Our integration group puts plate-handling robots into laboratories, and the robots run out of microplates during unattended shifts. We need a motorised stacker tower that stands at the edge of the robot's deck, feeds plates one at a time and takes them back.

1. Hold at least 50 plates to ANSI/SLAS 1: 127.76 × 85.48 mm (±0.25), 14.35 mm high, 13.6 mm pitch when stacked, up to 100 g filled.
2. The robot grips from above by the long sides. Present every plate, the last included, with its base 200 to 250 mm above the deck, repeatable within 0.5 mm, with the middle 50 mm of both long sides free.
3. Read the bar code on the end facing the deck before each pick. The reader must survive an accidental 100 N push.
4. Full travel in 25 s or less.
5. If power fails, a full stack sinks less than 1 mm and can be raised by hand with the tower closed.
6. The tower stands on a shelf 810 mm below the deck's top; we can shim it. The deck has two M5 threads, 70 mm apart, 24 mm in from its edge. Allow 10 mm of sideways setting each way.
7. Cables apart: at most 125 mm wide, 300 mm front to back, 370 mm above the deck.
8. At most 20 kg empty, for one person to carry.
9. Catch 150 ml of spills, emptied without tools. Surfaces are wiped with detergent and 70% ethanol, at 10 to 40 °C.
10. Stack level visible from the side; side openings keep fingertips out (ISO 13857).
11. 24 V DC, at most 40 W, on a 5.5 × 2.1 mm barrel plug; RS-485 on RJ12, chained between towers.
12. 150 a year, at most 2,200 euro each, with no more than 5,000 euro of tooling in all.
13. We have turning, milling, routing, sheet-metal work and assembly in house, and suppliers for casting, moulding, extrusion, printing, coating and electronics.

**Design reasoning**

**What 50 plates ask of the lift**

1. Fifty plates need 49 × 13.6 = 666 mm of lift. The height up to the pick allows more, so I plan for 55: 54 × 13.6 = 734 mm. The travel is 754 mm between buffers and 750 mm between the limit sensors.
2. 55 plates at 100 g weigh 5.5 kg. I design for 6 kg plus 1 kg of moving parts, 70 N. In a jam the motor may push with up to 300 N (estimate, to be tested).

**Lifting from beside the stack**

3. A ram under the stack loses on height. The pick is at most 810 + 250 = 1,060 mm above the shelf, and 50 plates plus an equally long ram need about 1,360 mm. So the drive stands in its own bay between the deck and the shaft, and two arms reach through to the platform.
4. A belt is fast and cheap, but 70 N on a 12.7 mm pulley is 0.44 N m that a brake must hold without power. A Tr12 × 3 lead screw has a lead angle of 5.2°, against a friction angle of 9 to 14° for dry acetal on steel, so it should hold by itself; self-lubricating grades can have less friction, so this is to be tested. A 6 mm lead would give 10.3°, inside that friction range.
5. The flanged nut is self-lubricating acetal, because a greased screw has no place beside open plates. Lifting takes 70 N × 5.25 mm × tan(5.2° + 14°) = 0.13 N m. The NEMA 17 stepper should give about 0.3 N m at 800 rpm, which is 40 mm/s.
6. An 8.5 mm thread root over 859 mm between bearings whirls at about 1,340 rpm, so 800 rpm is 60% of that.
7. The stack hangs 95 mm behind the screw: 60 N × 95 mm = 5.7 N m. A size 15 profile rail takes this moment, and 28.5 N m in a 300 N jam, against a static rating of about 58 N m, so the nut only lifts.
8. The screw's collar rests on the lower 608 bearing, which a cap holds in its block. The upper bearing floats, 1 mm above its shoulder. Over 30 °C the aluminium frame grows about 0.16 mm more than the screw, and the float takes it.

**Keeping the shaft square and the drive clean**

9. A 9.5 mm partition separates drive and shaft. The 3.04 mm arms pass through two 8 mm slots and rise to the platform only behind the partition, so the slots stay closed at the top.
10. Four aluminium corner guides leave a shaft of 86.7 × 129 mm, 0.6 mm clear a side for a nominal plate and just under 0.5 mm for the largest. A purpose-made extrusion would spend tooling money on 600 guides a year; routed bar needs no die.
11. The platform is a nest with six lugs. Its long sides are open for 56 mm, so the gripper can take the last plate too.

**Presenting and reading a plate**

12. The rim is 1,035 mm high and the pick is 2 mm above it. A laser beam crosses the mouth 5 mm above the rim. The stack rises until the top plate breaks the beam, then moves a stored offset. A dead sensor also reads as broken, and stops the lift.
13. The reader stands over the drive bay on a folded steel bracket and leans forward 14°. Its beam falls at 36° and meets the plate's end about 10 mm above its base. It clears the housing's top by only 2 mm.

**A housing that one person can carry**

14. The uprights are stock flat bar, 95.25 mm wide, so the bar sets the inside width. The 12.7 mm spine carries the rail, both bearing blocks and the motor. A folded sheet front would need separate seats and threads for all of these.
15. Walls and base are 3.04 mm aluminium. Steel walls of that thickness would add about 7 kg and break the 20 kg limit.
16. Each wall has a 4 mm slit that shows the stack and keeps fingertips out.

**Spills, winding and the deck**

17. A drip tray of 79 × 156 × 15 mm inside holds about 180 ml. Runner roofs and the partition's bevelled foot drip into it, and the controller board lies below it.
18. A 4 mm ball-end key, leaning back through an 11 mm hole in the top plate, winds the screw by hand.
19. The base carries the weight. Loaded and free, the tower tips at less than 5° (estimate), so a slotted cross bracket ties it to the deck.

**Making 150 a year without moulds**

- Spine, partition, rear panel: sawn flat bar, routed, drilled and tapped in jigs, anodised. Inside corners are rounded to suit the router.
- Corner guides: routed bar, anodised, alike at both ends so that one piece serves four corners.
- Carriage, platform, bearing blocks, top plate, cross bracket, runners: milled 6061, anodised; inside corners suit a cutter.
- Drip tray: milled polypropylene, in one piece.
- Walls, base: laser-cut 5052, powder coated; the countersinks leave a land.
- Arms: laser-cut 5052, one bend, anodised.
- Motor bracket, cap, flag: laser-cut stainless; only the bracket is folded.
- Head bracket: laser-cut and folded steel, powder coated.
- Bought: rail and ball block, screw with nut, bearings, motor with encoder, coupling, sensors, reader, sockets, buffers, fasteners. The board is made by the electronics supplier.

**Putting it together**

1. Screw the rail to the spine against its shoulder; add ball block, carriage, buffers and nut.
2. Wind in the screw; fit cap, bearings, lock nut and blocks.
3. Fit coupling, motor bracket and motor. Clamp the coupling, then tighten the motor's screws. Add limit sensors and sockets.
4. Fit the base with its board, the top plate, and the partition with two guides and the stack sensor.
5. Pass the arms through the slots; dowel and screw them to the carriage, with the flag on the left one.
6. Fit the rear panel with two guides and the reflector; lay the wiring; close the walls with the runners bonded on.
7. Lower the platform in from above, centre it with a gauge plate and screw it down. Slide in the tray.
8. Add cross bracket, reader head and labels.

**Check against the brief**

1. Capacity: met, 55 plates; the largest permitted plate has just under 0.5 mm a side.
2. Pick height: met, 228.5 mm above the deck, with 3 mm of travel left after the last plate. Free sides: met, 56 mm. Repeatability: to be tested in height, where a full step is 3 / 200 = 0.015 mm; missed sideways, since the guides leave a nominal plate 0.6 mm a side and end below the pick, where the plates' stacking play adds to it. The top plate must have guides of its own at the pick, tested for jamming with the largest plate.
3. Reading: to be tested. Push: to be tested. The bracket sees about 150 MPa of its 235 MPa yield, but the reader's two threaded inserts share about 500 N.
4. Travel time: 754 / 40 = 19 s, to be tested under full load.
5. Sinking: to be tested, since it rests on friction; if the screw creeps, the motor must get a power-off brake with a hand release. Hand winding: met, 0.13 N m with the key leaning 12°, where a ball end allows about 25°.
6. Deck: met, with a 1.5 mm shim and 15 mm of setting each way.
7. Room: met. 113 mm wide with the bracket set fully aside, 269 mm deep over bracket lip and tray pull, 333 mm above the deck with the reader at its highest.
8. Mass: met as drawn, 16.6 kg; all the parts still to come may add 3.4 kg at most.
9. Spills: met for volume, about 180 ml, and for emptying, no tools; splashes are still open, as said below. Wiping: the wetted pieces are to be anodised or powder-coated aluminium and polypropylene, but the model still gives the guides, runners, arms, partition and rear panel a plain finish, which must be changed; the coatings, the reader's ABS housing and the acrylic reflector foil are to be tested. Temperature: to be tested.
10. Level and fingertips: met, 4 mm slits, for which ISO 13857 asks 2 mm to the danger; the wall alone is 3.04 mm thick.
11. Plugs: met for the lift; missed for the reader, whose own lead needs 5 V and a serial port on a 15-way D-sub. The controller board must feed the reader and pass its codes on over RS-485, at some cost in power. Power: about 30 W estimated, to be tested.
12. Cost: not costed. Stock bar, one guide for four corners, and no moulds or dies serve it. The tower must be priced against 2,200 euro, and its jigs and gauges against 5,000 euro, before release.
13. Means: met, every made piece suits the shops and suppliers listed.

Still open: a splash can pass the arm slots and reach the drive, or leave the tower through the viewing slits. The slots need brush seals and the slits clear windows, to be tested with a spill.

Dangers I don't accept: the tower is unsafe unbolted, so removable outriggers must hold it whenever the bracket is loose; their spread has to be worked out. With the tray out, its window admits fingers, so it is only 19.5 mm high. Behind a slot of up to 20 mm, ISO 13857 asks for 120 mm to the danger. The nearest pinch, where an arm of the lift comes down to the foot of its slot, is 142 mm inside the panel; within the 120 mm, the arms stay at least 30 mm above anything fixed. A 23 mm window would let a hand through and ask for 850 mm.

To the buyer: the model that follows doesn't yet have the top plate's own guides, the reader's link to the board, the outriggers, the brush seals, the slits' windows or all of the anodised finishes. All of these must be in before the tower is released.

design.py (build123d, millimetres) builds the pieces and their assembly, and ends with product, the parts list, where each made piece names the folder of its shop programs. Its other words: bodies: what moves as one, the first standing still; joins: how the copies of a body hold; joints: a tree, each at 0 in the pose drawn; after: joints that move first; holds_by: the pair that keeps a setting, or hand, or load; loose: taken away before the rest moves; stops: copies that meet at the end of a range; couples: gears, screws, belts and cables; cables: drawn only; order: each copy with the way it comes from, and how far; show: about six seconds of the product at work; stands: false if it is held, hung or bolted down; mounted: what a wall, door or bench holds; slack: loose by nature, but captive; along: threaded on before the wire is fixed; carries: the load of its use; yearly: how many are made in a year; spec: the ratings, loads, sizes and flows of such a product; harnesses: wires and cables with their ends, holds and runs, cut to length. Part 1 of 2:

FILE: design.py
"""Microplate feeder tower: a screw lift raises a stack of plates to the top of a guided shaft."""
from dataclasses import dataclass
from math import cos, radians, sin, tan

from build123d import *


# Housing
HEIGHT, DEPTH, RIM = 1050, 218, 1035
INNER = 95.25                               # between the side walls: 3 3/4 inch flat bar
SHEET, THICK_STEEL, THIN_STEEL = 3.04, 1.9, 1.21
SPINE_T, PANEL_T, TOP_T = 12.7, 9.525, 8
SHAFT_Y, BAY = 136, 142                     # middle of the shaft; partition to rear panel
FRONT_Y, REAR_Y, TOP_Z = SHAFT_Y - BAY / 2, SHAFT_Y + BAY / 2, HEIGHT - TOP_T
PARTITION_Y = FRONT_Y - PANEL_T
WALL_SCREW_Z = (64, 366, 670, 780, 974)
SLIT_W, SLIT_Y, SLIT_Z = 4, 133, (279, 1029)    # too narrow for a fingertip (ISO 13857)
BASE_SCREW_X, TOP_FRONT_X, TOP_BACK_X = 40, 30, 20
SPARE_X, SPARE_Z = 27.5, 889
SOCKET_X, SOCKET_Z, SOCKET_WALL = 17, 23, 3
JACK_D, DATA_W, DATA_H = 12, 14, 23
JACK_FLATS, JACK_NUT = 10.6, (15, 3)
SOCKET_POCKET = (62, 32, 5)                 # width, height, corner
CLIP_AT = (-35, 0, 954)
LABEL_T = 0.1
WARNING_LABEL, MARK_LABEL, DATA_LABEL = (44, 21), (23, 21), (82, 35)
LABEL_Z = (100, 66.5)

# Shaft, for SBS plates (ANSI/SLAS 1-2004)
PLATE_W, PLATE_L, PLATE_H, PLATE_PITCH = 85.48, 127.76, 14.35, 13.6
SHAFT_W, SHAFT_L = 86.7, 129                # between the guides
GUIDE_W, GUIDE_D, GUIDE_L = 14.287, 19.05, 770  # 9/16 x 3/4 inch bar
GUIDE_X = INNER / 2 - 0.1
GUIDE_SIDE, GUIDE_END = GUIDE_X - SHAFT_W / 2, (BAY - SHAFT_L) / 2
GUIDE_LEAD, GUIDE_LAND, GUIDE_SETBACK = 30, 0.2, 13     # the lead-ins' angle to the shaft, and their tips
GUIDE_Z, GUIDE_SCREW_X, GUIDE_SUNK = RIM - GUIDE_L / 2, 9, 0.3
GUIDE_SCREW_Z = (-345, -115, 115, 345)
NEST_W, NEST_L, NEST_DEPTH, NEST_LEAD = 86.3, 128.5, 3.5, 1.5     # SBS nest
PLATFORM_W, PLATFORM_L, PLATFORM_T = 92.5, 136, 6
SIDE_LUG_SPAN, END_LUG_W, GRIP_GAP = 98, 60, 56
PICK_Z = RIM + 2                            # the base of the plate that is read and picked

# Drip tray
TRAY_W, TRAY_L, TRAY_H, TRAY_Z, TRAY_WALL, TRAY_FLOOR, TRAY_PLAY = 84, 161, 18, 136, 2.5, 3, 0.3
TRAY_FACE, TRAY_PULL, TRAY_R = (4, 26), (10, 20), 7       # the face's thickness and height; the pull's width and length
TRAY_WINDOW = (TRAY_W + 3, TRAY_H + 1.5, 2.5)   # under 20 mm high, so that a hand can't follow its fingers (ISO 13857)
RUNNER_L, RUNNER_LEDGE, RUNNER_LIP, RUNNER_SLOPE = 151, 4, 4, 9
RUNNER_WEB, RUNNER_GROOVE = (INNER - TRAY_W) / 2 - TRAY_PLAY, TRAY_H + 2 * TRAY_PLAY
RUNNER_TOP = RUNNER_GROOVE + RUNNER_LIP + RUNNER_SLOPE

# Lift
SCREW_Y, SCREW_D, LEAD = 41, 12, 3
CREST_D = 11.8                              # Tr12 x 3 to ISO 2904, as rolled
STROKE, BELOW_TOP = 754, 115                # buffer to buffer; the carriage's place as drawn
OVERTRAVEL, RESERVE = 2, 3                  # from a limit fork to its buffer; from the last plate's pick to the upper fork
CARRIAGE_W, CARRIAGE_H, CARRIAGE_FRONT, CARRIAGE_BACK = 52, 60, 15, 13
CARRIAGE_D = CARRIAGE_FRONT + CARRIAGE_BACK
BUFFER_D, BUFFER_H, BUFFER_AT = 10, 15, (21, 7.5)
BLOCK_W, BLOCK_T, BLOCK_BACK, BLOCK_GRIP = 58, 14, 14, 28
BLOCK_SCREW_X, CAP_SCREW_X, CAP_D, CAP_EAR = 22, 14.5, 26, 8
BEARING_BORE, BEARING_D, BEARING_T, BEARING_CLEAR = 8, 22, 7, 19  # 608, sealed and greased for life
SEAT_LEAD = 0.5
UPPER_Z = 1020                              # underside of the upper block
CARRIAGE_TOP = UPPER_Z - BUFFER_H - CARRIAGE_H / 2
CARRIAGE_Z, CARRIAGE_LOW = CARRIAGE_TOP - BELOW_TOP, CARRIAGE_TOP - STROKE
SHOULDER_Z = CARRIAGE_LOW - CARRIAGE_H / 2 - BUFFER_H
LOWER_Z = SHOULDER_Z - BLOCK_T
FLOAT = 1                                   # play of the upper bearing over its shoulder
THREAD_L = UPPER_Z + BLOCK_T - BEARING_T + FLOAT - SHOULDER_Z
LOCK_END, STUB_D, STUB_END, TOP_END, COLLAR_L = 19, 6, 35, 17, 6
KEY, KEY_DEPTH, KEY_WAY = 4, 6, 11          # the socket by which the lift is wound by hand, and the hole over it
JOURNAL_D = BEARING_BORE - 0.01             # g6: the bearings slide on
CLIP_GROOVE_D, CLIP_GROOVE_W, CLIP_Z = 6, 0.8, THREAD_L + BEARING_T + 0.2
NUT_D, NUT_L, FLANGE_D, FLANGE_T, FLANGE_FLATS, NUT_SCREW_X = 18, 20, 32, 5, 24, 12.5
RAIL_W, RAIL_H, RAIL_L, RAIL_PITCH, RAIL_GRIP = 15, 10, 820, 40, 5.5
SLIDER_H, SLIDER_PITCH, SLIDER_THREAD = 16, 25, 4
RAIL_Y, RAIL_Z = SCREW_Y - CARRIAGE_FRONT - SLIDER_H, CARRIAGE_TOP - STROKE / 2
SEAT_W, SEAT_L, SEAT_R = 17, RAIL_L + 14, 5.5
FLOOR = PICK_Z + RESERVE + OVERTRAVEL - CARRIAGE_TOP    # platform floor above the middle of the carriage
ARM_TOP, ARM_FLANGE, ARM_HEEL, ARM_TOE = FLOOR - PLATFORM_T, (35, 149), 30, 4
PLATFORM_SCREW_X, PLATFORM_SCREW_Y = 12, (-42, 42)
ARM_SCREW_Y, ARM_SCREW_Z, ARM_DOWEL_Y, ARM_DOWEL_Z = -7, 21, 4, 14
CLINCH_D = 5.4                              # the hole for a self-clinching M4 nut
PARTITION_Z, DRIP_BEVEL, SLOT_W = 170, 20, 8
SLOT_X, SLOT_L = (CARRIAGE_W + SHEET) / 2, STROKE + CARRIAGE_H + 2 * SLOT_W
MOTOR_W, MOTOR_L, MOTOR_PITCH, MOTOR_PILOT, ENCODER_L = 42.3, 60, 31, 22, 16  # NEMA 17
VOLTS, MOTOR_AMPS = 24, 1.2                 # as the driver is set: 0.3 N m at 800 rpm, where a full stack takes 0.13
MOTOR_Z, COUPLING_UP, COUPLING_L = SHOULDER_Z - 62, 13, 25
BRACKET_W, BRACKET_H, BRACKET_BACK = 50, 42, 22
BRACKET_SCREWS = [(x, z) for x in (-18, 18) for z in (17, 35)]
VANE_L, VANE_Y = 30, -22
FORK_X, FORK_PITCH, FORK_T = -(CARRIAGE_W + THIN_STEEL) / 2 - SHEET, 19, 3
FORK_Z = (CARRIAGE_LOW + OVERTRAVEL - VANE_L / 2, CARRIAGE_TOP - OVERTRAVEL + VANE_L / 2)
SENSOR_X, SENSOR_Z, SENSOR_T, NOTCH_W = -36, PICK_Z + 3, 8, 8    # its beam crosses the mouth above the next plate's top
REFLECTOR, EAR_X, EAR_Z = (12, 8), -27, RIM + 12
BOARD_W, BOARD_L, BOARD_T, BOARD_Y, BOARD_Z = 80, 90, 1.6, 145, 10
BOARD_HOLES = [(x, y) for x in (-35, 35) for y in (-40, 40)]
LOOM_X, TIE_Z, BASE_TIE_Y = -41, range(100, 941, 140), 78

# Cross bracket and head
CROSS_Z, CROSS_H, CROSS_T, LIP_D, LIP_T = 820.5, 24, 15, 32, 4
CROSS_SLOT, CROSS_SLOT_Z, CROSS_SCREW_X = (66, 6.1), 1.5, 15
HEAD_W, HEAD_T, HEAD_DROP, HEAD_RUN, HEAD_RISE, HEAD_LEAN = 52, 3.42, 35, 39, 39, 14
HEAD_Z = HEIGHT + 7
HEAD_SCREW_X, HEAD_SCREW_Z = 13.5, 1033
HEAD_SLOT, HEAD_SLOT_Z = (16.5, 4.5), 1034.25
READER_W, READER_D, READER_H, READER_UP = 60, 22, 66, 16
READER_SCREW_X, READER_SCREW_UP = 15, 29
BEAM_UP, BEAM_TURN = 17.5, 50               # where the beam crosses the riser, and how far down from square
BEAM_SLOT, BEAM_SLOT_UP = (28, 10.5, 2), 16.75
LEAD_Y, PLUG_AT, PLUG_LEAN = 46, (-79, 236), 26
LEAD_HANG = [(-78, 990), (-97, 850), (-112, 560), (-75, 390), (-62, 300)]

UP, DOWN, LEFT, RIGHT, FRONT, BACK = (0, 0, 1), (0, 0, -1), (-1, 0, 0), (1, 0, 0), (0, -1, 0), (0, 1, 0)
SIDES = (-1, 1)
PITCH = {2: 0.4, 3: 0.5, 4: 0.7, 5: 0.8}
SUNK_HEAD = 2.24                            # ISO 10642 head over thread diameter
ON_FLOOR, HANGING = (Align.CENTER, Align.CENTER, Align.MIN), (Align.CENTER, Align.CENTER, Align.MAX)
FROM_FRONT = (Align.CENTER, Align.MIN, Align.CENTER)


@dataclass
class Holes:
    """Like holes: their mouths, their way, diameter (of the thread, if tapped) and depth."""
    at: list
    along: tuple
    d: float
    depth: float
    kind: str = "plain"                     # plain, reamed, tapped (through) or blind (tapped)
    sink: float = 0
    counterbore: tuple = ()

    def places(self, out=0):
        """A place at each mouth, or so far outside it, with z pointing out of the hole."""
        way = -Vector(self.along)
        return [facing(Vector(p) + way * out, way) for p in self.at]


def facing(at, way):
    return Location(Plane(origin=at, z_dir=way))


def drill(*rows):
    for row in rows:
        with Locations(*row.places()):
            if row.sink:
                CounterSinkHole(row.d / 2, row.sink / 2, row.depth, 90)
            elif row.counterbore:
                CounterBoreHole(row.d / 2, row.counterbore[0] / 2, row.counterbore[1], row.depth)
            else:
                Hole(row.d / 2, row.depth)
            if row.kind == "blind":
                Hole((row.d - PITCH[row.d]) / 2, row.depth + 3 * PITCH[row.d])


def sunk(at, along, size, depth, below=0):
    """Clearance holes for countersunk screws, whose heads lie so far below the face."""
    return Holes(at, along, {3: 3.4, 4: 4.5}[size], depth, sink=SUNK_HEAD * size + 2 * below)


def edge_holes(y, heights):
    """The threads in both edges of an upright that take the wall screws."""
    return [Holes([(s * INNER / 2, y, z) for z in heights], (-s, 0, 0), 3, 8, "blind") for s in SIDES]


def rounded(corners):
    """A face from corners (x, y, radius)."""
    with BuildSketch() as face:
        Polygon(*[c[:2] for c in corners], align=None)
        for x, y, radius in corners:
            if radius:
                fillet(face.vertices().sort_by_distance((x, y, 0))[0], radius)
    return face.sketch


# ---------------------------------------------------------------- Housing

RAIL_HOLES = Holes([(0, RAIL_Y, RAIL_Z + i * RAIL_PITCH) for i in range(-10, 11)], FRONT, 3, 6, "blind")
BLOCK_THREADS = Holes([(s * BLOCK_SCREW_X, SPINE_T, z + BLOCK_T / 2) for z in (LOWER_Z, UPPER_Z) for s in SIDES], FRONT, 4, 8.2, "blind")
BRACKET_THREADS = Holes([(x, SPINE_T, MOTOR_Z + z) for x, z in BRACKET_SCREWS], FRONT, 4, 8.2, "blind")
FORK_THREADS = Holes([(FORK_X, SPINE_T, z + s * FORK_PITCH / 2) for z in FORK_Z for s in SIDES], FRONT, 3, 6, "blind")
HEAD_THREADS = Holes([(s * HEAD_SCREW_X, 0, HEAD_SCREW_Z) for s in SIDES], BACK, 4, SPINE_T, "tapped")
CROSS_THREAD = Holes([(CROSS_SCREW_X, 0, CROSS_Z + CROSS_SLOT_Z)], BACK, 5, SPINE_T, "tapped")
DOWEL_HOLE = Holes([(-CROSS_SCREW_X, 0, CROSS_Z + CROSS_SLOT_Z)], BACK, 5.97, SPINE_T, "reamed")  # tight on a 6 m6 dowel
SPINE_INSIDE = [RAIL_HOLES, FORK_THREADS, BLOCK_THREADS, BRACKET_THREADS]
SPINE_OUTSIDE = [*edge_holes(SPINE_T / 2, WALL_SCREW_Z), HEAD_THREADS, CROSS_THREAD, DOWEL_HOLE,
                 Holes([(s * SPARE_X, 0, SPARE_Z) for s in SIDES], BACK, 4, SPINE_T, "tapped"),
                 Holes([(s * BASE_SCREW_X, SPINE_T / 2, SHEET) for s in SIDES], UP, 3, 8, "blind"),
                 Holes([(s * TOP_FRONT_X, SPINE_T / 2, TOP_Z) for s in SIDES], DOWN, 4, 9.5, "blind")]
SEAT_X, DATA_WINDOW = (SEAT_W - RAIL_W) / 2, (DATA_W + 0.2, DATA_H + 0.2, 2.5)


def jack_hole():
    """Its two flats keep the power socket from turning."""
    with BuildSketch() as hole:
        Circle(JACK_D / 2 + 0.1)
        Rectangle(JACK_D + 1, JACK_FLATS + 0.4, mode=Mode.INTERSECT)
        fillet(hole.vertices().filter_by(lambda v: abs(v.Y) > 1), 2.7)
    return hole.sketch


def make_spine():
    """The black front. It carries the rail, against the left shoulder of its seat."""
    with BuildPart() as spine:
        with Locations((0, 0, SHEET)):
            Box(INNER, SPINE_T, TOP_Z - SHEET, align=(Align.CENTER, Align.MIN, Align.MIN))
        with BuildSketch(Plane.XZ.offset(-SPINE_T)), Locations((SEAT_X, RAIL_Z)):
            RectangleRounded(SEAT_W, SEAT_L, SEAT_R)
        extrude(amount=SPINE_T - RAIL_Y, mode=Mode.SUBTRACT)
        with BuildSketch(Plane.XZ.offset(-SPINE_T)), Locations((0, SOCKET_Z)):
            RectangleRounded(*SOCKET_POCKET)
        extrude(amount=SPINE_T - SOCKET_WALL, mode=Mode.SUBTRACT)
        with BuildSketch(Plane.XZ):
            with Locations((-SOCKET_X, SOCKET_Z)):
                add(jack_hole())
            with Locations((SOCKET_X, SOCKET_Z)):
                RectangleRounded(*DATA_WINDOW)
        extrude(amount=-SOCKET_WALL, mode=Mode.SUBTRACT)
        drill(*SPINE_INSIDE, *SPINE_OUTSIDE)
    return spine.part


def wall_holes(side):
    columns = [(SPINE_T / 2, (*WALL_SCREW_Z, TOP_Z + TOP_T / 2)), (PARTITION_Y + PANEL_T / 2, WALL_SCREW_Z[1:]), (REAR_Y + PANEL_T / 2, WALL_SCREW_Z)]
    return sunk([(side * SHEET, y, z) for y, heights in columns for z in heights], (-side, 0, 0), 3, SHEET)


def wall_outline():
    with BuildSketch() as outline:
        add(rounded([(0, 0, 1), (DEPTH, 0, 1), (DEPTH, RIM, 2), (FRONT_Y, RIM, 1.5), (FRONT_Y, HEIGHT, 2), (0, HEIGHT, 1)]))
        with Locations((SLIT_Y, sum(SLIT_Z) / 2)):
            SlotOverall(SLIT_Z[1] - SLIT_Z[0], SLIT_W, rotation=90, mode=Mode.SUBTRACT)
    return outline.sketch


def make_side_wall(side):
    """The right (1) or left (-1) wall, with the slit through which the stack is seen."""
    with BuildPart() as wall:  # the left one mirrors the right
        with BuildSketch(Plane.YZ):
            add(wall_outline())
        extrude(amount=side * SHEET)
        drill(wall_holes(side))
    return wall.part


GUIDE_THREADS = Holes([(s * (GUIDE_X - GUIDE_SCREW_X), 0, GUIDE_Z + z) for s in SIDES for z in GUIDE_SCREW_Z], BACK, 3, PANEL_T, "tapped")
SENSOR_SCREWS = [(s * 4, -11) for s in SIDES]
SENSOR_THREADS = Holes([(SENSOR_X + x, 0, SENSOR_Z + z) for x, z in SENSOR_SCREWS], BACK, 2, 5, "blind")
PARTITION_HOLES = [*edge_holes(PANEL_T / 2, WALL_SCREW_Z[1:]), GUIDE_THREADS, SENSOR_THREADS,
                   Holes([(s * TOP_BACK_X, PANEL_T / 2, TOP_Z) for s in SIDES], DOWN, 4, 9.5, "blind")]
NOTCH_L = 2 * (TOP_Z - RIM)


def make_partition():
    """Shuts the drive off from the shaft, but for the arms' slots and the sensor's notch; its bevelled foot drips into the tray."""
    drop = PANEL_T / 2 * tan(radians(DRIP_BEVEL))
    with BuildPart() as partition:
        with BuildSketch(Plane.YZ):
            Polygon((0, PARTITION_Z + drop), (PANEL_T, PARTITION_Z - drop), (PANEL_T, TOP_Z), (0, TOP_Z), align=None)
        extrude(amount=INNER / 2, both=True)
        with BuildSketch(Plane.XZ):
            with Locations((-SLOT_X, RAIL_Z), (SLOT_X, RAIL_Z)):
                SlotOverall(SLOT_L, SLOT_W, rotation=90)
            with Locations((SENSOR_X, TOP_Z)):
                SlotOverall(NOTCH_L, NOTCH_W, rotation=90)
        extrude(amount=-PANEL_T, mode=Mode.SUBTRACT)
        drill(*PARTITION_HOLES)
    return partition.part


REAR_HOLES = [*edge_holes(PANEL_T / 2, WALL_SCREW_Z), GUIDE_THREADS,
              Holes([(s * BASE_SCREW_X, PANEL_T / 2, SHEET) for s in SIDES], UP, 3, 8, "blind")]
EAR = [(EAR_X, RIM, 7.5), (EAR_X, EAR_Z, 3)]


def rear_outline():
    x = INNER / 2
    return rounded([(-x, SHEET, 0), (x, SHEET, 0), (x, RIM, 0), *EAR, (-x, EAR_Z, 0)])


def make_rear_panel():
    """An ear above the rim carries the stack sensor's reflector; the tray is drawn through the window."""
    with BuildPart() as panel:
        with BuildSketch(Plane.XZ):
            add(rear_outline())
            with Locations((0, TRAY_Z + TRAY_H / 2)):
                RectangleRounded(*TRAY_WINDOW, mode=Mode.SUBTRACT)
        extrude(amount=-PANEL_T)
        drill(*REAR_HOLES)
    return panel.part


BASE_HOLES = sunk([(s * BASE_SCREW_X, y, 0) for y in (SPINE_T / 2, REAR_Y + PANEL_T / 2) for s in SIDES], UP, 3, SHEET)
STANDOFF_HOLES = Holes([(x, BOARD_Y + y, 0) for x, y in BOARD_HOLES], UP, 4.2, SHEET)
DRAIN_HOLES = Holes([(s * BASE_SCREW_X, y, 0) for y in (PARTITION_Y, REAR_Y - 8) for s in SIDES], UP, 6, SHEET)


def base_outline():
    return rounded([(-INNER / 2, 0, 1), (INNER / 2, 0, 1), (INNER / 2, DEPTH, 1), (-INNER / 2, DEPTH, 1)])


def make_base_plate():
    with BuildPart() as base:
        extrude(base_outline(), SHEET)
        drill(BASE_HOLES, STANDOFF_HOLES, DRAIN_HOLES)
    return base.part


TOP_HOLES = sunk([(s * x, y, TOP_T) for x, y in ((TOP_FRONT_X, SPINE_T / 2), (TOP_BACK_X, PARTITION_Y + PANEL_T / 2)) for s in SIDES], DOWN, 4, TOP_T)
TOP_EDGES = edge_holes(SPINE_T / 2, [TOP_T / 2])
# A ball-end key, leaning 12 degrees back past the head bracket, reaches the lead screw with nothing taken off
KEY_HOLE = Holes([(0, SCREW_Y, TOP_T)], DOWN, KEY_WAY, TOP_T)


def make_top_plate():
    with BuildPart() as top:
        Box(INNER, FRONT_Y, TOP_T, align=(Align.CENTER, Align.MIN, Align.MIN))
        drill(TOP_HOLES, KEY_HOLE, *TOP_EDGES)
    return top.part


GUIDE_HOLES = sunk([(GUIDE_SCREW_X, GUIDE_END, z) for z in GUIDE_SCREW_Z], FRONT, 3, GUIDE_END, GUIDE_SUNK)


def lead_in(t):
    """The length of the slope that takes a leg's whole thickness."""
    return (t - GUIDE_LAND) / tan(radians(GUIDE_LEAD))


def guide_leg(length, t):
    """Seen on its edge, lying along x."""
    half = [(length / 2, 0, 0), (length / 2, GUIDE_LAND, 0), (length / 2 - lead_in(t), t, 0)]
    return rounded(half + [(-x, y, r) for x, y, r in reversed(half)])


def side_leg():
    return guide_leg(GUIDE_L - 2 * GUIDE_SETBACK, GUIDE_SIDE)


def make_corner_guide():
    """An angle of the panels' own metal, so that it grows with them; alike at both ends, so that it serves all four corners."""
    with BuildPart() as guide:
        with BuildSketch(Plane.ZY):
            add(guide_leg(GUIDE_L, GUIDE_END))
        extrude(amount=-GUIDE_W)
        with BuildSketch(Plane.ZX.offset(GUIDE_END)):
            add(side_leg())
        extrude(amount=GUIDE_D - GUIDE_END)
        drill(GUIDE_HOLES)
    return guide.part


def tray_outline():
    x, face, (pull, end) = TRAY_W / 2, TRAY_FACE[0], TRAY_PULL
    half = [(x, -TRAY_L, 5), (x, face, 1), (pull / 2, face, TRAY_R), (pull / 2, end, 3)]
    return rounded(half + [(-u, v, r) for u, v, r in reversed(half)])


TRAY_WELL = (TRAY_W - 2 * TRAY_WALL, TRAY_L - 2 * TRAY_WALL)


def make_drip_tray():
    """Holds 180 ml. It reaches under the partition and the rear panel, and is drawn out at the back by its pull."""
    with BuildPart() as tray:
        extrude(tray_outline(), TRAY_FACE[1])
        with Locations((0, 0, TRAY_H)):
            Box(TRAY_W, TRAY_L, TRAY_FACE[1], align=(Align.CENTER, Align.MAX, Align.MIN), mode=Mode.SUBTRACT)
        with BuildSketch(Plane.XY.offset(TRAY_FLOOR)), Locations((0, -TRAY_L / 2)):
            RectangleRounded(*TRAY_WELL, TRAY_R)
        extrude(amount=TRAY_H, mode=Mode.SUBTRACT)
    return tray.part


def make_tray_runner():
    """Bonded to a side wall with sealant: the tray slides in its groove, and its roof sheds the wall's drips into the tray."""
    t, web = PANEL_T, RUNNER_WEB
    with BuildPart() as runner:
        with BuildSketch(Plane.XZ):
            Polygon((0, -RUNNER_LEDGE), (t, -RUNNER_LEDGE), (t, 0), (web, 0), (web, RUNNER_GROOVE), (t, RUNNER_GROOVE),
                    (t, RUNNER_TOP - RUNNER_SLOPE), (t - RUNNER_SLOPE, RUNNER_TOP), (0, RUNNER_TOP), align=None)
        extrude(amount=RUNNER_L / 2, both=True)
    return runner.part


def make_label(size):
    with BuildPart() as label:
        with BuildSketch():
            RectangleRounded(*size, 1.5)
        extrude(amount=LABEL_T)
    return label.part


# ---------------------------------------------------------------- Lift

BLOCK_FOOT = SPINE_T - SCREW_Y
BLOCK_HOLES = Holes([(s * BLOCK_SCREW_X, BLOCK_BACK, BLOCK_T / 2) for s in SIDES], FRONT, 4.5, BLOCK_BACK - BLOCK_FOOT,
                    counterbore=(8, BLOCK_BACK - BLOCK_FOOT - BLOCK_GRIP))
CAP_THREADS = Holes([(s * CAP_SCREW_X, 0, BLOCK_T) for s in SIDES], DOWN, 3, 7, "blind")


def block_outline():
    x = BLOCK_W / 2
    return rounded([(-x, BLOCK_FOOT, 0), (x, BLOCK_FOOT, 0), (x, BLOCK_BACK, 2), (-x, BLOCK_BACK, 2)])


def make_bearing_block():
    """For a 608 bearing: in the lower block a cap holds it on the shoulder, in the upper one it floats."""
    with BuildPart() as block:
        extrude(block_outline(), BLOCK_T)
        with Locations((0, 0, BLOCK_T)):
            CounterBoreHole(BEARING_CLEAR / 2, BEARING_D / 2, BEARING_T)
        chamfer(block.faces().sort_by(Axis.Z)[-1].inner_wires().edges(), SEAT_LEAD)
        drill(BLOCK_HOLES, CAP_THREADS)
    return block.part


def make_bearing_cap():
    """Keeps the lower bearing in its block; cut away between its ears, where the buffer lands."""
    with BuildPart() as cap:
        with BuildSketch() as outline:
            Circle(CAP_D / 2)
            RectangleRounded(2 * CAP_SCREW_X + CAP_EAR, CAP_EAR, 3)
            fillet(outline.vertices().filter_by(lambda v: abs(Vector(v).length - CAP_D / 2) < 0.01), 2)
            Circle(BEARING_CLEAR / 2, mode=Mode.SUBTRACT)
            with GridLocations(2 * CAP_SCREW_X, 0, 2, 1):
                Circle(3.4 / 2, mode=Mode.SUBTRACT)
        extrude(amount=THICK_STEEL)
    return cap.part


SLIDER_HOLES = Holes([(a * SLIDER_PITCH / 2, CARRIAGE_BACK, b * SLIDER_PITCH / 2) for a in SIDES for b in SIDES], FRONT, 3.4, CARRIAGE_D, counterbore=(6.5, 6.5))
NUT_BORE = Holes([(0, 0, -CARRIAGE_H / 2)], UP, NUT_D + 0.5, CARRIAGE_H)
NUT_THREADS = Holes([(s * NUT_SCREW_X, 0, -CARRIAGE_H / 2) for s in SIDES], UP, 3, 6, "blind")
BUFFER_THREADS = [Holes([(*BUFFER_AT, s * CARRIAGE_H / 2)], (0, 0, -s), 4, 7.5, "blind") for s in SIDES]
ARM_THREADS = [Holes([(s * CARRIAGE_W / 2, ARM_SCREW_Y, b * ARM_SCREW_Z) for b in SIDES], (-s, 0, 0), 4, 10.5, "blind") for s in SIDES]


def dowel_holes(side, out, d, depth):
    """For the two dowels that set an arm square: tight in the carriage, a slip fit in the arm."""
    return Holes([(side * (CARRIAGE_W / 2 + out), ARM_DOWEL_Y, b * ARM_DOWEL_Z) for b in SIDES], (-side, 0, 0), d, depth, "reamed")


DOWEL_SEATS = [dowel_holes(s, 0, 3.98, 7) for s in SIDES]
ARM_DOWEL_HOLES = {s: dowel_holes(s, SHEET, 4.03, SHEET) for s in SIDES}


def make_carriage():
    with BuildPart() as carriage:
        with Locations((0, -CARRIAGE_FRONT, 0)):
            Box(CARRIAGE_W, CARRIAGE_D, CARRIAGE_H, align=FROM_FRONT)
        drill(SLIDER_HOLES, NUT_BORE, NUT_THREADS, *BUFFER_THREADS, *ARM_THREADS, *DOWEL_SEATS)
    return carriage.part


PLATFORM_SCREWS = [(s * PLATFORM_SCREW_X, y) for s in SIDES for y in PLATFORM_SCREW_Y]
NEST_Y = SHAFT_Y - SCREW_Y
CHEEK_TOP = ARM_TOP - 2 * SHEET


def cheek_corners():
    """(y, z, radius) of a cheek, from the back of its bend round to the front of it."""
    front, z = 1 - CARRIAGE_FRONT, CARRIAGE_H / 2 - 1
    return [(ARM_FLANGE[1], CHEEK_TOP, 0), (ARM_FLANGE[1], z - 5, 5), (ARM_HEEL, -z, 10), (front, -z, 3), (front, z, 3), (ARM_FLANGE[0], z, 4), (ARM_FLANGE[0], CHEEK_TOP, 0)]


def make_arm(side):
    """Dowelled and screwed to a side of the carriage, it reaches through the partition; its flange carries the platform."""
    x, t = side * CARRIAGE_W / 2, side * SHEET
    with BuildPart() as arm:
        with BuildSketch(Plane.XZ.offset(-ARM_FLANGE[1])):
            add(rounded([(x + t, CHEEK_TOP - 1, 0), (x + t, ARM_TOP, 2 * SHEET), (side * ARM_TOE, ARM_TOP, 0),
                         (side * ARM_TOE, ARM_TOP - SHEET, 0), (x, ARM_TOP - SHEET, SHEET), (x, CHEEK_TOP - 1, 0)]))
        extrude(amount=ARM_FLANGE[1] - ARM_FLANGE[0])
        with BuildSketch(Plane.YZ.offset(x)):
            add(rounded(cheek_corners()))
            with Locations((ARM_SCREW_Y, -ARM_SCREW_Z), (ARM_SCREW_Y, ARM_SCREW_Z)):
                Circle(4.5 / 2, mode=Mode.SUBTRACT)
        extrude(amount=t)
        drill(Holes([(side * PLATFORM_SCREW_X, NEST_Y + y, ARM_TOP) for y in PLATFORM_SCREW_Y], DOWN, CLINCH_D, SHEET), ARM_DOWEL_HOLES[side])
    return arm.part


# The platform goes in last, from above; it is centred on the guides with a gauge plate, in the play of these holes
PLATFORM_HOLES = Holes([(x, y, 0) for x, y in PLATFORM_SCREWS], DOWN, 5, PLATFORM_T, counterbore=(9, 2.6))
A1_MARK = Holes([(34, 40, 0)], DOWN, 3.3, PLATFORM_T)


def platform_outline():
    """A cross, which leaves the corners to the guides."""
    x, y, a, b = PLATFORM_W / 2, PLATFORM_L / 2, END_LUG_W / 2, SIDE_LUG_SPAN / 2
    half = [(a, -y, 1), (a, -b, 10), (x, -b, 1), (x, b, 1), (a, b, 10), (a, y, 1)]
    return rounded(half + [(-u, -v, r) for u, v, r in half])


def make_platform():
    """An SBS nest: six lugs with lead-ins, the long sides open to a gripper, a hole at the corner of well A1."""
    with BuildPart() as platform:
        with BuildSketch(Plane.XY.offset(-PLATFORM_T)):
            add(platform_outline())
        extrude(amount=PLATFORM_T + NEST_DEPTH)
        Box(NEST_W, NEST_L, NEST_DEPTH, align=ON_FLOOR, mode=Mode.SUBTRACT)
        with BuildSketch(Plane.XY.offset(NEST_DEPTH - NEST_LEAD)):
            Rectangle(NEST_W, NEST_L)
        extrude(amount=NEST_LEAD, taper=-45, mode=Mode.SUBTRACT)
        Box(PLATFORM_W, GRIP_GAP, NEST_DEPTH, align=ON_FLOOR, mode=Mode.SUBTRACT)
        drill(PLATFORM_HOLES, A1_MARK)
    return platform.part


def make_flag():
    """Its vane breaks the beams of the two fork sensors."""
    front, back, end, vane = ARM_SCREW_Y - 6, ARM_SCREW_Y + 6, ARM_SCREW_Z + 6, VANE_L / 2
    half = [(back, end, 2), (front, end, 2), (front, vane, 1), (VANE_Y, vane, 1)]
    with BuildPart() as flag:
        with BuildSketch():
            add(rounded(half + [(y, -z, r) for y, z, r in reversed(half)]))
            with Locations((ARM_SCREW_Y, -ARM_SCREW_Z), (ARM_SCREW_Y, ARM_SCREW_Z)):
                Circle(4.5 / 2, mode=Mode.SUBTRACT)
        extrude(amount=THIN_STEEL)
    return flag.part


MOTOR_HOLES = Holes([(a * MOTOR_PITCH / 2, b * MOTOR_PITCH / 2, THICK_STEEL) for a in SIDES for b in SIDES], DOWN, 3.6, THICK_STEEL)
PILOT_HOLE = Holes([(0, 0, THICK_STEEL)], DOWN, MOTOR_PILOT + 0.8, THICK_STEEL)
BRACKET_HOLES = Holes([(x, BLOCK_FOOT + THICK_STEEL, z) for x, z in BRACKET_SCREWS], FRONT, 4.5, THICK_STEEL)


def make_motor_bracket():
    """An angle with a NEMA 17 face, whose play lets the coupling draw the motor into line before its screws are tightened."""
    t, y = THICK_STEEL, BLOCK_FOOT
    with BuildPart() as bracket:
        with BuildSketch(Plane.YZ):
            add(rounded([(y, BRACKET_H, 0), (y, 0, 2 * t), (BRACKET_BACK, 0, 0), (BRACKET_BACK, t, 0), (y + t, t, t), (y + t, BRACKET_H, 0)]))
        extrude(amount=BRACKET_W / 2, both=True)
        drill(MOTOR_HOLES, PILOT_HOLE, BRACKET_HOLES)
    return bracket.part


def make_controller_board():
    with BuildPart() as board:
        with BuildSketch():
            Rectangle(BOARD_W, BOARD_L)
            with Locations(*BOARD_HOLES):
                Circle(3.2 / 2, mode=Mode.SUBTRACT)
        extrude(amount=BOARD_T)
    return board.part


# ---------------------------------------------------------------- Cross bracket and head

DECK_HOLES = Holes([(s * 35, 8 - LIP_D, LIP_T - CROSS_H / 2) for s in SIDES], DOWN, 5.5, LIP_T)  # for M5 deck screws


def make_cross_bracket():
    """Its lip is bolted to the deck; the slot lets the tower be set sideways."""
    with BuildPart() as bracket:
        Box(INNER, CROSS_T, CROSS_H, align=(Align.CENTER, Align.MAX, Align.CENTER))
        with Locations((0, 0, -CROSS_H / 2)):
            Box(INNER, LIP_D, LIP_T, align=(Align.CENTER, Align.MAX, Align.MIN))
        with BuildSketch(Plane.XZ), Locations((0, CROSS_SLOT_Z)):
            SlotOverall(*CROSS_SLOT)
        extrude(amount=CROSS_T, mode=Mode.SUBTRACT)
        drill(DECK_HOLES)
    return bracket.part


RISER = Pos(0, HEAD_RUN, 0) * Rot(HEAD_LEAN, 0, 0)      # the foot of the riser's front face, in the head bracket
RISER_HOLES = Holes([tuple((RISER * Pos(s * READER_SCREW_X, HEAD_T, READER_SCREW_UP)).position) for s in SIDES],
                    (0, -cos(radians(HEAD_LEAN)), -sin(radians(HEAD_LEAN))), 3.4, HEAD_T)


def make_head_bracket():
    """A slotted flange on the spine, a shelf over the top plate, and a riser with a slot for the reader's beam."""
    t, lean = HEAD_T, radians(HEAD_LEAN)
    y, z = HEAD_RUN - HEAD_RISE * sin(lean), HEAD_RISE * cos(lean)
    heel = HEAD_RUN + t * tan(radians(45 + HEAD_LEAN / 2))
    with BuildPart() as bracket:
        with BuildSketch(Plane.YZ):
            add(rounded([(-t, -HEAD_DROP, 0), (0, -HEAD_DROP, 0), (0, -t, t), (heel, -t, 2 * t),
                         (y + t * cos(lean), z + t * sin(lean), 0), (y, z, 0), (HEAD_RUN, 0, t), (-t, 0, 2 * t)]))
        extrude(amount=HEAD_W / 2, both=True)
        fillet(bracket.edges().filter_by(Axis.Y).group_by(Axis.Z)[0], 3)
        with BuildSketch(Plane.XZ), Locations(*[(s * HEAD_SCREW_X, HEAD_SLOT_Z - HEAD_Z) for s in SIDES]):
            SlotOverall(*HEAD_SLOT, rotation=90)
        extrude(amount=t, mode=Mode.SUBTRACT)
        with BuildSketch(Plane(RISER * Location(Plane.XZ))), Locations((0, BEAM_SLOT_UP)):
            RectangleRounded(*BEAM_SLOT)
        extrude(amount=-t, mode=Mode.SUBTRACT)
        drill(RISER_HOLES)
    return bracket.part


# ---------------------------------------------------------------- Bought units

READER_LEAD = (22, 3, 59)
# The beam runs down through the riser and over the top plate, to the middle of the label on the end of the plate at PICK_Z
BEAM = Plane((0, 0, BEAM_UP - READER_UP), x_dir=RIGHT, z_dir=(0, cos(radians(BEAM_TURN)), -sin(radians(BEAM_TURN))))


def make_reader():
    """Barcode reader: lamps, a button and two recesses in front; its lead behind, and a slanted window in its lower back edge."""
    face = Plane.XZ.offset(READER_D)
    with BuildPart() as reader:
        Box(READER_W, READER_D, READER_H, align=(Align.CENTER, Align.MAX, Align.MIN))
        fillet(reader.edges().filter_by(Axis.Y), 3)
        chamfer(reader.faces().sort_by(Axis.Y)[0].edges(), 1)
        with BuildSketch(face), Locations((0, 42)):
            RectangleRounded(52, 40, 2)
        extrude(amount=-0.6, mode=Mode.SUBTRACT)
        with BuildSketch(face):
            with Locations((-17, 13)):
                RectangleRounded(14, 11, 2)
            with Locations((13, 13)):
                RectangleRounded(22, 7, 2)
        extrude(amount=-2, mode=Mode.SUBTRACT)
        with BuildSketch(face):
            with Locations((-13, 57), (6, 57), (15, 57)):
                SlotOverall(6, 3, rotation=90)
            with Locations((-6, 44)):
                Circle(6)
        extrude(amount=-1)
        with BuildSketch(BEAM.offset(-6)):
            RectangleRounded(BEAM_SLOT[0], 9, 2)
        extrude(amount=12, mode=Mode.SUBTRACT)
        with Locations(facing(READER_LEAD, FRONT)):
            Cylinder(3, READER_LEAD[1], align=ON_FLOOR)
        drill(Holes([(s * READER_SCREW_X, 0, READER_SCREW_UP - READER_UP) for s in SIDES], FRONT, 3, 6))
    return reader.part


def make_reader_plug():
    """A high-density D-sub 15 in its hood; the lead enters at the origin."""
    with BuildPart() as plug:
        with BuildSketch(Plane.XZ):
            add(rounded([(-9, -7, 2), (-15, -26, 4), (-15, -46, 0), (15, -46, 0), (15, -26, 4), (9, -7, 2)]))
        extrude(amount=7.5, both=True)
        fillet(plug.faces().filter_by(Axis.Y).edges().filter_by_position(Axis.Z, -45, 0), 1.5)
        Cone(5, 3.5, 7, align=HANGING)
        with Locations((0, 0, -46)):
            Box(33, 15, 3, align=HANGING)
        with BuildSketch(Plane.XY.offset(-49)):
            RectangleRounded(17, 8.3, 2.5)
            RectangleRounded(16, 7.3, 2, mode=Mode.SUBTRACT)
            with GridLocations(25, 0, 2, 1):
                Circle(1.4)
        extrude(amount=-5)
    return plug.part


def rail_section(play=0):
    with BuildSketch() as section:
        Rectangle(RAIL_W + 2 * play, RAIL_H + play, align=(Align.CENTER, Align.MIN))
        with Locations((-RAIL_W / 2, 7), (RAIL_W / 2, 7)):
            Circle(1.2 - play, mode=Mode.SUBTRACT)
    return section.sketch


def make_rail():
    with BuildPart() as rail:
        extrude(rail_section(), RAIL_L / 2, both=True)
        drill(Holes([(0, RAIL_H, z - RAIL_Z) for _, _, z in RAIL_HOLES.at], FRONT, 3.5, RAIL_H, counterbore=(6, RAIL_H - RAIL_GRIP)))
    return rail.part


def make_ball_block():
    with BuildPart() as block:
        with BuildSketch():
            with Locations((0, SLIDER_H)):
                Rectangle(32, 12, align=(Align.CENTER, Align.MAX))
            add(rail_section(0.04), mode=Mode.SUBTRACT)
        extrude(amount=29.4, both=True)
        drill(Holes([(x, SLIDER_H, z) for x, _, z in SLIDER_HOLES.at], FRONT, 3, SLIDER_THREAD))
    return block.part


def make_lead_screw():
    """From the motor up: stub, M8 for the lock nut, journal, plain collar, rolled Tr12 x 3, journal with the clip's groove.
    A hexagon key in its top end winds the lift without power, and holds the screw while the lock nut is tightened."""
    stub, journal, crest, groove = STUB_D / 2, JOURNAL_D / 2, CREST_D / 2, CLIP_GROOVE_D / 2
    clip, end = CLIP_Z, THREAD_L + TOP_END
    with BuildPart() as screw:
        with BuildSketch(Plane.XZ):
            Polygon((0, -STUB_END), (stub - 0.5, -STUB_END), (stub, 0.5 - STUB_END), (stub, -LOCK_END), (journal - 0.8, -LOCK_END),
                    (journal, 0.8 - LOCK_END), (journal, 0), (crest, 0), (crest, THREAD_L - 1.4), (crest - 1.4, THREAD_L), (journal, THREAD_L),
                    (journal, clip), (groove, clip), (groove, clip + CLIP_GROOVE_W), (journal, clip + CLIP_GROOVE_W),
                    (journal, end - 0.5), (journal - 0.5, end), (0, end), align=None)
        revolve(axis=Axis.Z)
        with BuildSketch(Plane.XY.offset(end)):
            RegularPolygon(KEY / 2, 6, major_radius=False)
        extrude(amount=-KEY_DEPTH, mode=Mode.SUBTRACT)
    return screw.part


def make_lead_nut():
    """Acetal, which runs dry on the rolled screw. The carriage rests on its flange."""
    with BuildPart() as nut:
        with BuildSketch():
            Circle(FLANGE_D / 2)
            Rectangle(FLANGE_D + 1, FLANGE_FLATS, mode=Mode.INTERSECT)
        extrude(amount=-FLANGE_T)
        drill(Holes([(s * NUT_SCREW_X, 0, -FLANGE_T) for s in SIDES], UP, 3.4, FLANGE_T))
        Cylinder(NUT_D / 2, NUT_L, align=ON_FLOOR)
        chamfer(nut.edges().sort_by(Axis.Z)[-1], 0.5)
        Hole(SCREW_D / 2)
    return nut.part


MOTOR_SOCKET, ENCODER_SOCKET = (0, MOTOR_W / 2 + 6, 6 - MOTOR_L), (0, MOTOR_W / 2, -MOTOR_L - ENCODER_L / 2)


def make_motor():
    with BuildPart() as motor:
        Box(MOTOR_W, MOTOR_W, MOTOR_L + ENCODER_L, align=HANGING)
        chamfer(motor.edges().filter_by(Axis.Z), 4)
        Cylinder(MOTOR_PILOT / 2, 2, align=ON_FLOOR)
        with Locations(MOTOR_SOCKET):
            Box(16, 6, 7, align=(Align.CENTER, Align.MAX, Align.CENTER))
        Hole(5.1 / 2, 20)
        drill(Holes([(x, y, 0) for x, y, _ in MOTOR_HOLES.at], DOWN, 3, 5))
    return motor.part


def make_motor_shaft():
    with BuildPart() as shaft:
        with Locations((0, 0, 24)):
            Cylinder(2.5, 43.9, align=HANGING)
        with Locations((2, 0, 24)):
            Box(1, 5, 15, align=(Align.MIN, Align.CENTER, Align.MAX), mode=Mode.SUBTRACT)
    return shaft.part


HUB_SCREWS = [(2.5, 6, z) for z in (3.5, COUPLING_L - 3.5)]


def make_coupling():
    """Beam coupling with two slit clamping hubs."""
    with BuildPart() as coupling:
        Cylinder(9.5, COUPLING_L, align=ON_FLOOR)
        Hole(2.5)
        with Locations((0, 0, COUPLING_L)):
            Hole(STUB_D / 2, COUPLING_L / 2)
        with Locations((0, 0, 4), (0, 0, COUPLING_L - 4)):
            Box(0.8, 10, 8, align=FROM_FRONT, mode=Mode.SUBTRACT)
        with Locations((0, 0, 8), (0, 0, COUPLING_L - 8)):
            Box(20, 10, 0.6, align=FROM_FRONT, mode=Mode.SUBTRACT)
        drill(Holes([(10, y, z) for _, y, z in HUB_SCREWS], LEFT, 2.5, 20, counterbore=(4.8, 7.5)), Holes(HUB_SCREWS, LEFT, 2.7, 2.5))
    return coupling.part


def make_buffer():
    with BuildPart() as buffer:
        Cylinder(BUFFER_D / 2, BUFFER_H, align=ON_FLOOR)
        fillet(buffer.edges().sort_by(Axis.Z)[-1], 1.5)
        Cylinder(2, 6, align=HANGING)
    return buffer.part


FORK_LEAD = (-4.5, 1.5, -13)


def make_fork_sensor():
    with BuildPart() as fork:
        Box(13.4, FORK_T, 26, align=FROM_FRONT)
        with Locations((-4.6, 0, 0), (4.6, 0, 0)):
            Box(4.2, 13, 6, align=FROM_FRONT)
        drill(Holes([(0, FORK_T, s * FORK_PITCH / 2) for s in SIDES], FRONT, 3.2, FORK_T))
    return fork.part


SENSOR_LEAD = (0, -SENSOR_T / 2, -19.5)


def make_stack_sensor():
    """Its beam leaves the lens at the origin and returns from the reflector; a plate of any colour, or a fault, breaks it and stops the lift."""
    with BuildPart() as sensor:
        with Locations((0, 0, SENSOR_LEAD[2])):
            Box(12, SENSOR_T, 21, align=(Align.CENTER, Align.MAX, Align.MIN))
        with Locations(facing((0, 0, 0), BACK)):
            Cylinder(1.25, 0.5, align=ON_FLOOR)
        drill(Holes([(x, 0, z) for x, z in SENSOR_SCREWS], FRONT, 2.2, SENSOR_T))
    return sensor.part


def make_power_socket():
    """For a 5.5 x 2.1 barrel plug; M12 x 1 with two flats."""
    with BuildPart() as socket:
        Cylinder(JACK_D / 2, 16, align=HANGING)
        Box(JACK_D + 1, JACK_FLATS, 16, align=HANGING, mode=Mode.INTERSECT)
        Cylinder(9, 2.5, align=ON_FLOOR)
        chamfer(socket.edges().sort_by(Axis.Z)[-1], 1)
        with BuildSketch(Plane.XY.offset(2.5)):
            Circle(2.9)
            Circle(1, mode=Mode.SUBTRACT)
        extrude(amount=-10, mode=Mode.SUBTRACT)
    return socket.part


def make_data_socket():
    """Two RJ12 mouths, in and onward, in one shell with two catches."""
    with BuildPart() as socket:
        with BuildSketch(Plane.XZ):
            RectangleRounded(DATA_W + 2, DATA_H + 2, 1)
        extrude(amount=1.2)
        with BuildSketch(Plane.XZ):
            RectangleRounded(DATA_W, DATA_H, 2.5)
        extrude(amount=-20)
        with BuildSketch():
            Polygon((-7.6, SOCKET_WALL), (7.6, SOCKET_WALL), (7, 8), (-7, 8), align=None)
        extrude(amount=3, both=True)
        with BuildSketch(Plane.XZ.offset(1.2)), GridLocations(0, 11, 1, 2):
            Rectangle(9.9, 6.8)
            with Locations((0, 3.4)):
                Rectangle(4, 4)
        extrude(amount=-13, mode=Mode.SUBTRACT)
    return socket.part


def make_tie_mount():
    """Self-adhesive; the wires lie along its y, on the bridge."""
    with BuildPart() as mount:
        with BuildSketch():
            RectangleRounded(13, 19, 1.5)
        extrude(amount=1)
        Box(5, 12, 3.8, align=ON_FLOOR)
        with Locations((0, 0, 1)):
            Box(5, 4, 1.6, align=ON_FLOOR, mode=Mode.SUBTRACT)
    return mount.part


def make_microplate():
    """SBS plate with 96 wells; the next plate's top nests in its skirt."""
    with BuildPart() as plate:
        with BuildSketch():
            RectangleRounded(PLATE_W, PLATE_L, 3.2)
        extrude(amount=2.41)
        with BuildSketch():
            RectangleRounded(81.5, 123.8, 2)
        extrude(amount=PLATE_H)
        with BuildSketch():
            RectangleRounded(82.1, 124.4, 2)
        extrude(amount=PLATE_H - PLATE_PITCH, mode=Mode.SUBTRACT)
        with BuildSketch(Plane.XY.offset(PLATE_H)), GridLocations(9, 9, 8, 12):
            Circle(3.4)
        extrude(amount=-10.7, mode=Mode.SUBTRACT)
    return plate.part


# ---------------------------------------------------------------- Standard parts

def make_screw(head, d, length):
    """ISO 4762 (cap), 7380 (button) or 10642 (sunk), with its hexagon socket."""
    r = d / 2
    if head == "cap":
        rim, top, key = {2: 1.9, 2.5: 2.25, 3: 2.75, 4: 3.5, 5: 4.25}[d], d, {2: 1.5, 2.5: 2, 3: 2.5, 4: 3, 5: 4}[d]
        outline = [(r, 0), (rim, 0), (rim, 0.9 * d), (rim - 0.1 * d, d)]
    elif head == "button":
        rim, top, key = 0.95 * d, 0.55 * d, 0.5 * d + 0.5
        outline = [(r, 0), (rim, 0), (rim, 0.08 * d)]
    else:
        rim, top, key = SUNK_HEAD * r, 0, 0.5 * d + 0.5
        outline = [(r, r - rim), (rim, 0)]
    with BuildPart() as screw:
        with BuildSketch(Plane.XZ):
            with BuildLine():
                Polyline((0, top), (0, -length), (0.8 * r, -length), (r, 0.2 * r - length), *outline)
                if head == "button":
                    RadiusArc(outline[-1], (0.8 * r, top), -d)
                Line((0.8 * r, top) if head == "button" else outline[-1], (0, top))
            make_face()
        revolve(axis=Axis.Z)
        with BuildSketch(Plane.XY.offset(top)):
            RegularPolygon(key / 2, 6, major_radius=False)
        extrude(amount=-0.4 * d, mode=Mode.SUBTRACT)
    return screw.part


def make_ring(bore, outside, height):
    """Washers, standoffs and the rings of a bearing."""
    with BuildPart() as ring:
        Cylinder(outside / 2, height, align=ON_FLOOR)
        Hole(bore / 2)
    return ring.part


def make_nut(d, flats, height, collar=0):
    with BuildPart() as nut:
        with BuildSketch():
            RegularPolygon(flats / 2, 6, major_radius=False)
        extrude(amount=height)
        if collar:
            Cylinder(flats / 2 - 0.5, height + collar, align=ON_FLOOR)
        Hole(d / 2)
    return nut.part


def make_e_clip():
    with BuildPart() as clip:
        with BuildSketch():
            Circle(6)
            Circle(CLIP_GROOVE_D / 2, mode=Mode.SUBTRACT)
            Rectangle(6, 5.3, align=(Align.MIN, Align.CENTER), mode=Mode.SUBTRACT)
        extrude(amount=0.7)
    return clip.part


def make_dowel(d, length):
    with BuildPart() as dowel:
        Cylinder(d / 2, length, align=ON_FLOOR)
        chamfer(dowel.edges().filter_by(GeomType.CIRCLE), 0.1 * d)
    return dowel.part


def make_clinch_nut():
    """M4; its shank points down, into the sheet."""
    with BuildPart() as nut:
        Cylinder(7.9 / 2, 2, align=ON_FLOOR)
        Cylinder(CLINCH_D / 2, 0.9, align=HANGING)
        Hole(2)
    return nut.part


# ---------------------------------------------------------------- Places

def on_axis(z):
    return Pos(0, SCREW_Y, z)


def upright(x, y, z, way):
    """For flat pieces on a face that looks to the front or the back, with their y upright."""
    return Location(Plane((x, y, z), x_dir=RIGHT, z_dir=way))


CARRIAGE, MOTOR = on_axis(CARRIAGE_Z), on_axis(MOTOR_Z)
COUPLING = on_axis(MOTOR_Z + COUPLING_UP)
PLATFORM_Z = CARRIAGE_Z + FLOOR
PLATFORM, NUT = Pos(0, SHAFT_Y, PLATFORM_Z), on_axis(CARRIAGE_Z - CARRIAGE_H / 2)
PARTITION, REAR, TOP = Pos(0, PARTITION_Y, 0), Pos(0, REAR_Y, 0), Pos(0, 0, TOP_Z)
WALLS = {s: Pos(s * INNER / 2, 0, 0) for s in SIDES}
GUIDES = [Pos(s * GUIDE_X, y, GUIDE_Z) * Location(Plane((0, 0, 0), x_dir=(-s, 0, 0), z_dir=(0, 0, -s * way)))
          for y, way in ((FRONT_Y, 1), (REAR_Y, -1)) for s in SIDES]
TRAY = Pos(0, REAR_Y + PANEL_T, TRAY_Z)
RUNNERS = [Pos(s * INNER / 2, REAR_Y - 0.2 - RUNNER_L / 2, TRAY_Z) * Rot(0, 0, 90 + 90 * s) for s in SIDES]
BEARINGS = [on_axis(SHOULDER_Z - BEARING_T), on_axis(SHOULDER_Z + THREAD_L)]
FORKS, SENSOR = [Pos(FORK_X, SPINE_T, z) for z in FORK_Z], Pos(SENSOR_X, PARTITION_Y, SENSOR_Z)
READER = Pos(0, 0, HEAD_Z) * RISER * Pos(0, 0, READER_UP)
PLUG = Pos(PLUG_AT[0], LEAD_Y, PLUG_AT[1]) * Rot(0, PLUG_LEAN, 0)
TOP_TIE_X, STACK = -38, 4                   # four of the 55 plates that it takes

if __name__ == "__main__":
    guide, block, plate = make_corner_guide(), make_bearing_block(), make_microplate()
    fork, buffer, mount = make_fork_sensor(), make_buffer(), make_tie_mount()
    runner, arm_dowel, clinch_nut, small_washer = make_tray_runner(), make_dowel(4, 12), make_clinch_nut(), make_ring(3.2, 7, 0.5)
    inner_ring, outer_ring = make_ring(BEARING_BORE, 12.5, BEARING_T), make_ring(12.6, BEARING_D, BEARING_T)
    standoff, washer = make_ring(3, 4.2, BOARD_Z), make_ring(4.3, 9, 0.8)
    sunk3x10, sunk3x12, sunk4x16 = (make_screw("sunk", *size) for size in ((3, 10), (3, 12), (4, 16)))
    cap2x12, cap25x8, cap3x10, cap3x25, cap4x12, cap4x35 = (make_screw("cap", *size) for size in ((2, 12), (2.5, 8), (3, 10), (3, 25), (4, 12), (4, 35)))
    button3x6, button3x8, button4x8, button4x10, button4x12 = (make_screw("button", *size) for size in ((3, 6), (3, 8), (4, 8), (4, 10), (4, 12)))
    assembly = Compound(children=[
        Pos(0, 0, 0) * make_spine(),  # Spine-1
        WALLS[1] * make_side_wall(1),  # Right wall-1
        WALLS[-1] * make_side_wall(-1),  # Left wall-1
        PARTITION * make_partition(),  # Partition-1
        REAR * make_rear_panel(),  # Rear panel-1

        Pos(0, 0, 0) * make_base_plate(),  # Base plate-1
        TOP * make_top_plate(),  # Top plate-1
        *[place * guide for place in GUIDES],  # Corner guide
        *[place * runner for place in RUNNERS],  # Tray runner
        TRAY * make_drip_tray(),  # Drip tray-1
        Pos(0, RAIL_Y, RAIL_Z) * make_rail(),  # Rail-1
        Pos(0, RAIL_Y, CARRIAGE_Z) * make_ball_block(),  # Ball block-1
        CARRIAGE * make_carriage(),  # Carriage-1
        CARRIAGE * make_arm(-1),  # Left arm-1
        CARRIAGE * make_arm(1),  # Right arm-1
        *[CARRIAGE * place * arm_dowel for row in DOWEL_SEATS for place in row.places(0.5 - row.depth)],  # Arm dowel
        *[PLATFORM * facing((x, y, -PLATFORM_T - SHEET), DOWN) * clinch_nut for x, y in PLATFORM_SCREWS],  # Clinch nut
        PLATFORM * make_platform(),  # Platform-1
        Pos(FORK_X - THIN_STEEL / 2, SCREW_Y, CARRIAGE_Z) * Location(Plane.YZ) * make_flag(),  # Flag-1
        *[CARRIAGE * row.places()[0] * buffer for row in BUFFER_THREADS],  # Buffer
        NUT * make_lead_nut(),  # Lead nut-1
        on_axis(SHOULDER_Z) * make_lead_screw(),  # Lead screw-1
        *[on_axis(z) * block for z in (LOWER_Z, UPPER_Z)],  # Bearing block
        on_axis(SHOULDER_Z) * make_bearing_cap(),  # Bearing cap-1
        *[place * inner_ring for place in BEARINGS],  # Bearing inner ring
        *[place * outer_ring for place in BEARINGS],  # Bearing outer ring
        BEARINGS[0] * Rot(180, 0, 0) * make_nut(8, 13, 6.8, 2.4),  # Lock nut-1
        on_axis(SHOULDER_Z + CLIP_Z) * Rot(0, 0, -90) * make_e_clip(),  # E-clip-1
        COUPLING * make_coupling(),  # Coupling-1
        MOTOR * make_motor_bracket(),  # Motor bracket-1
        MOTOR * make_motor(),  # Motor-1
        MOTOR * make_motor_shaft(),  # Motor shaft-1
        *[place * fork for place in FORKS],  # Fork sensor
        SENSOR * make_stack_sensor(),  # Stack sensor-1
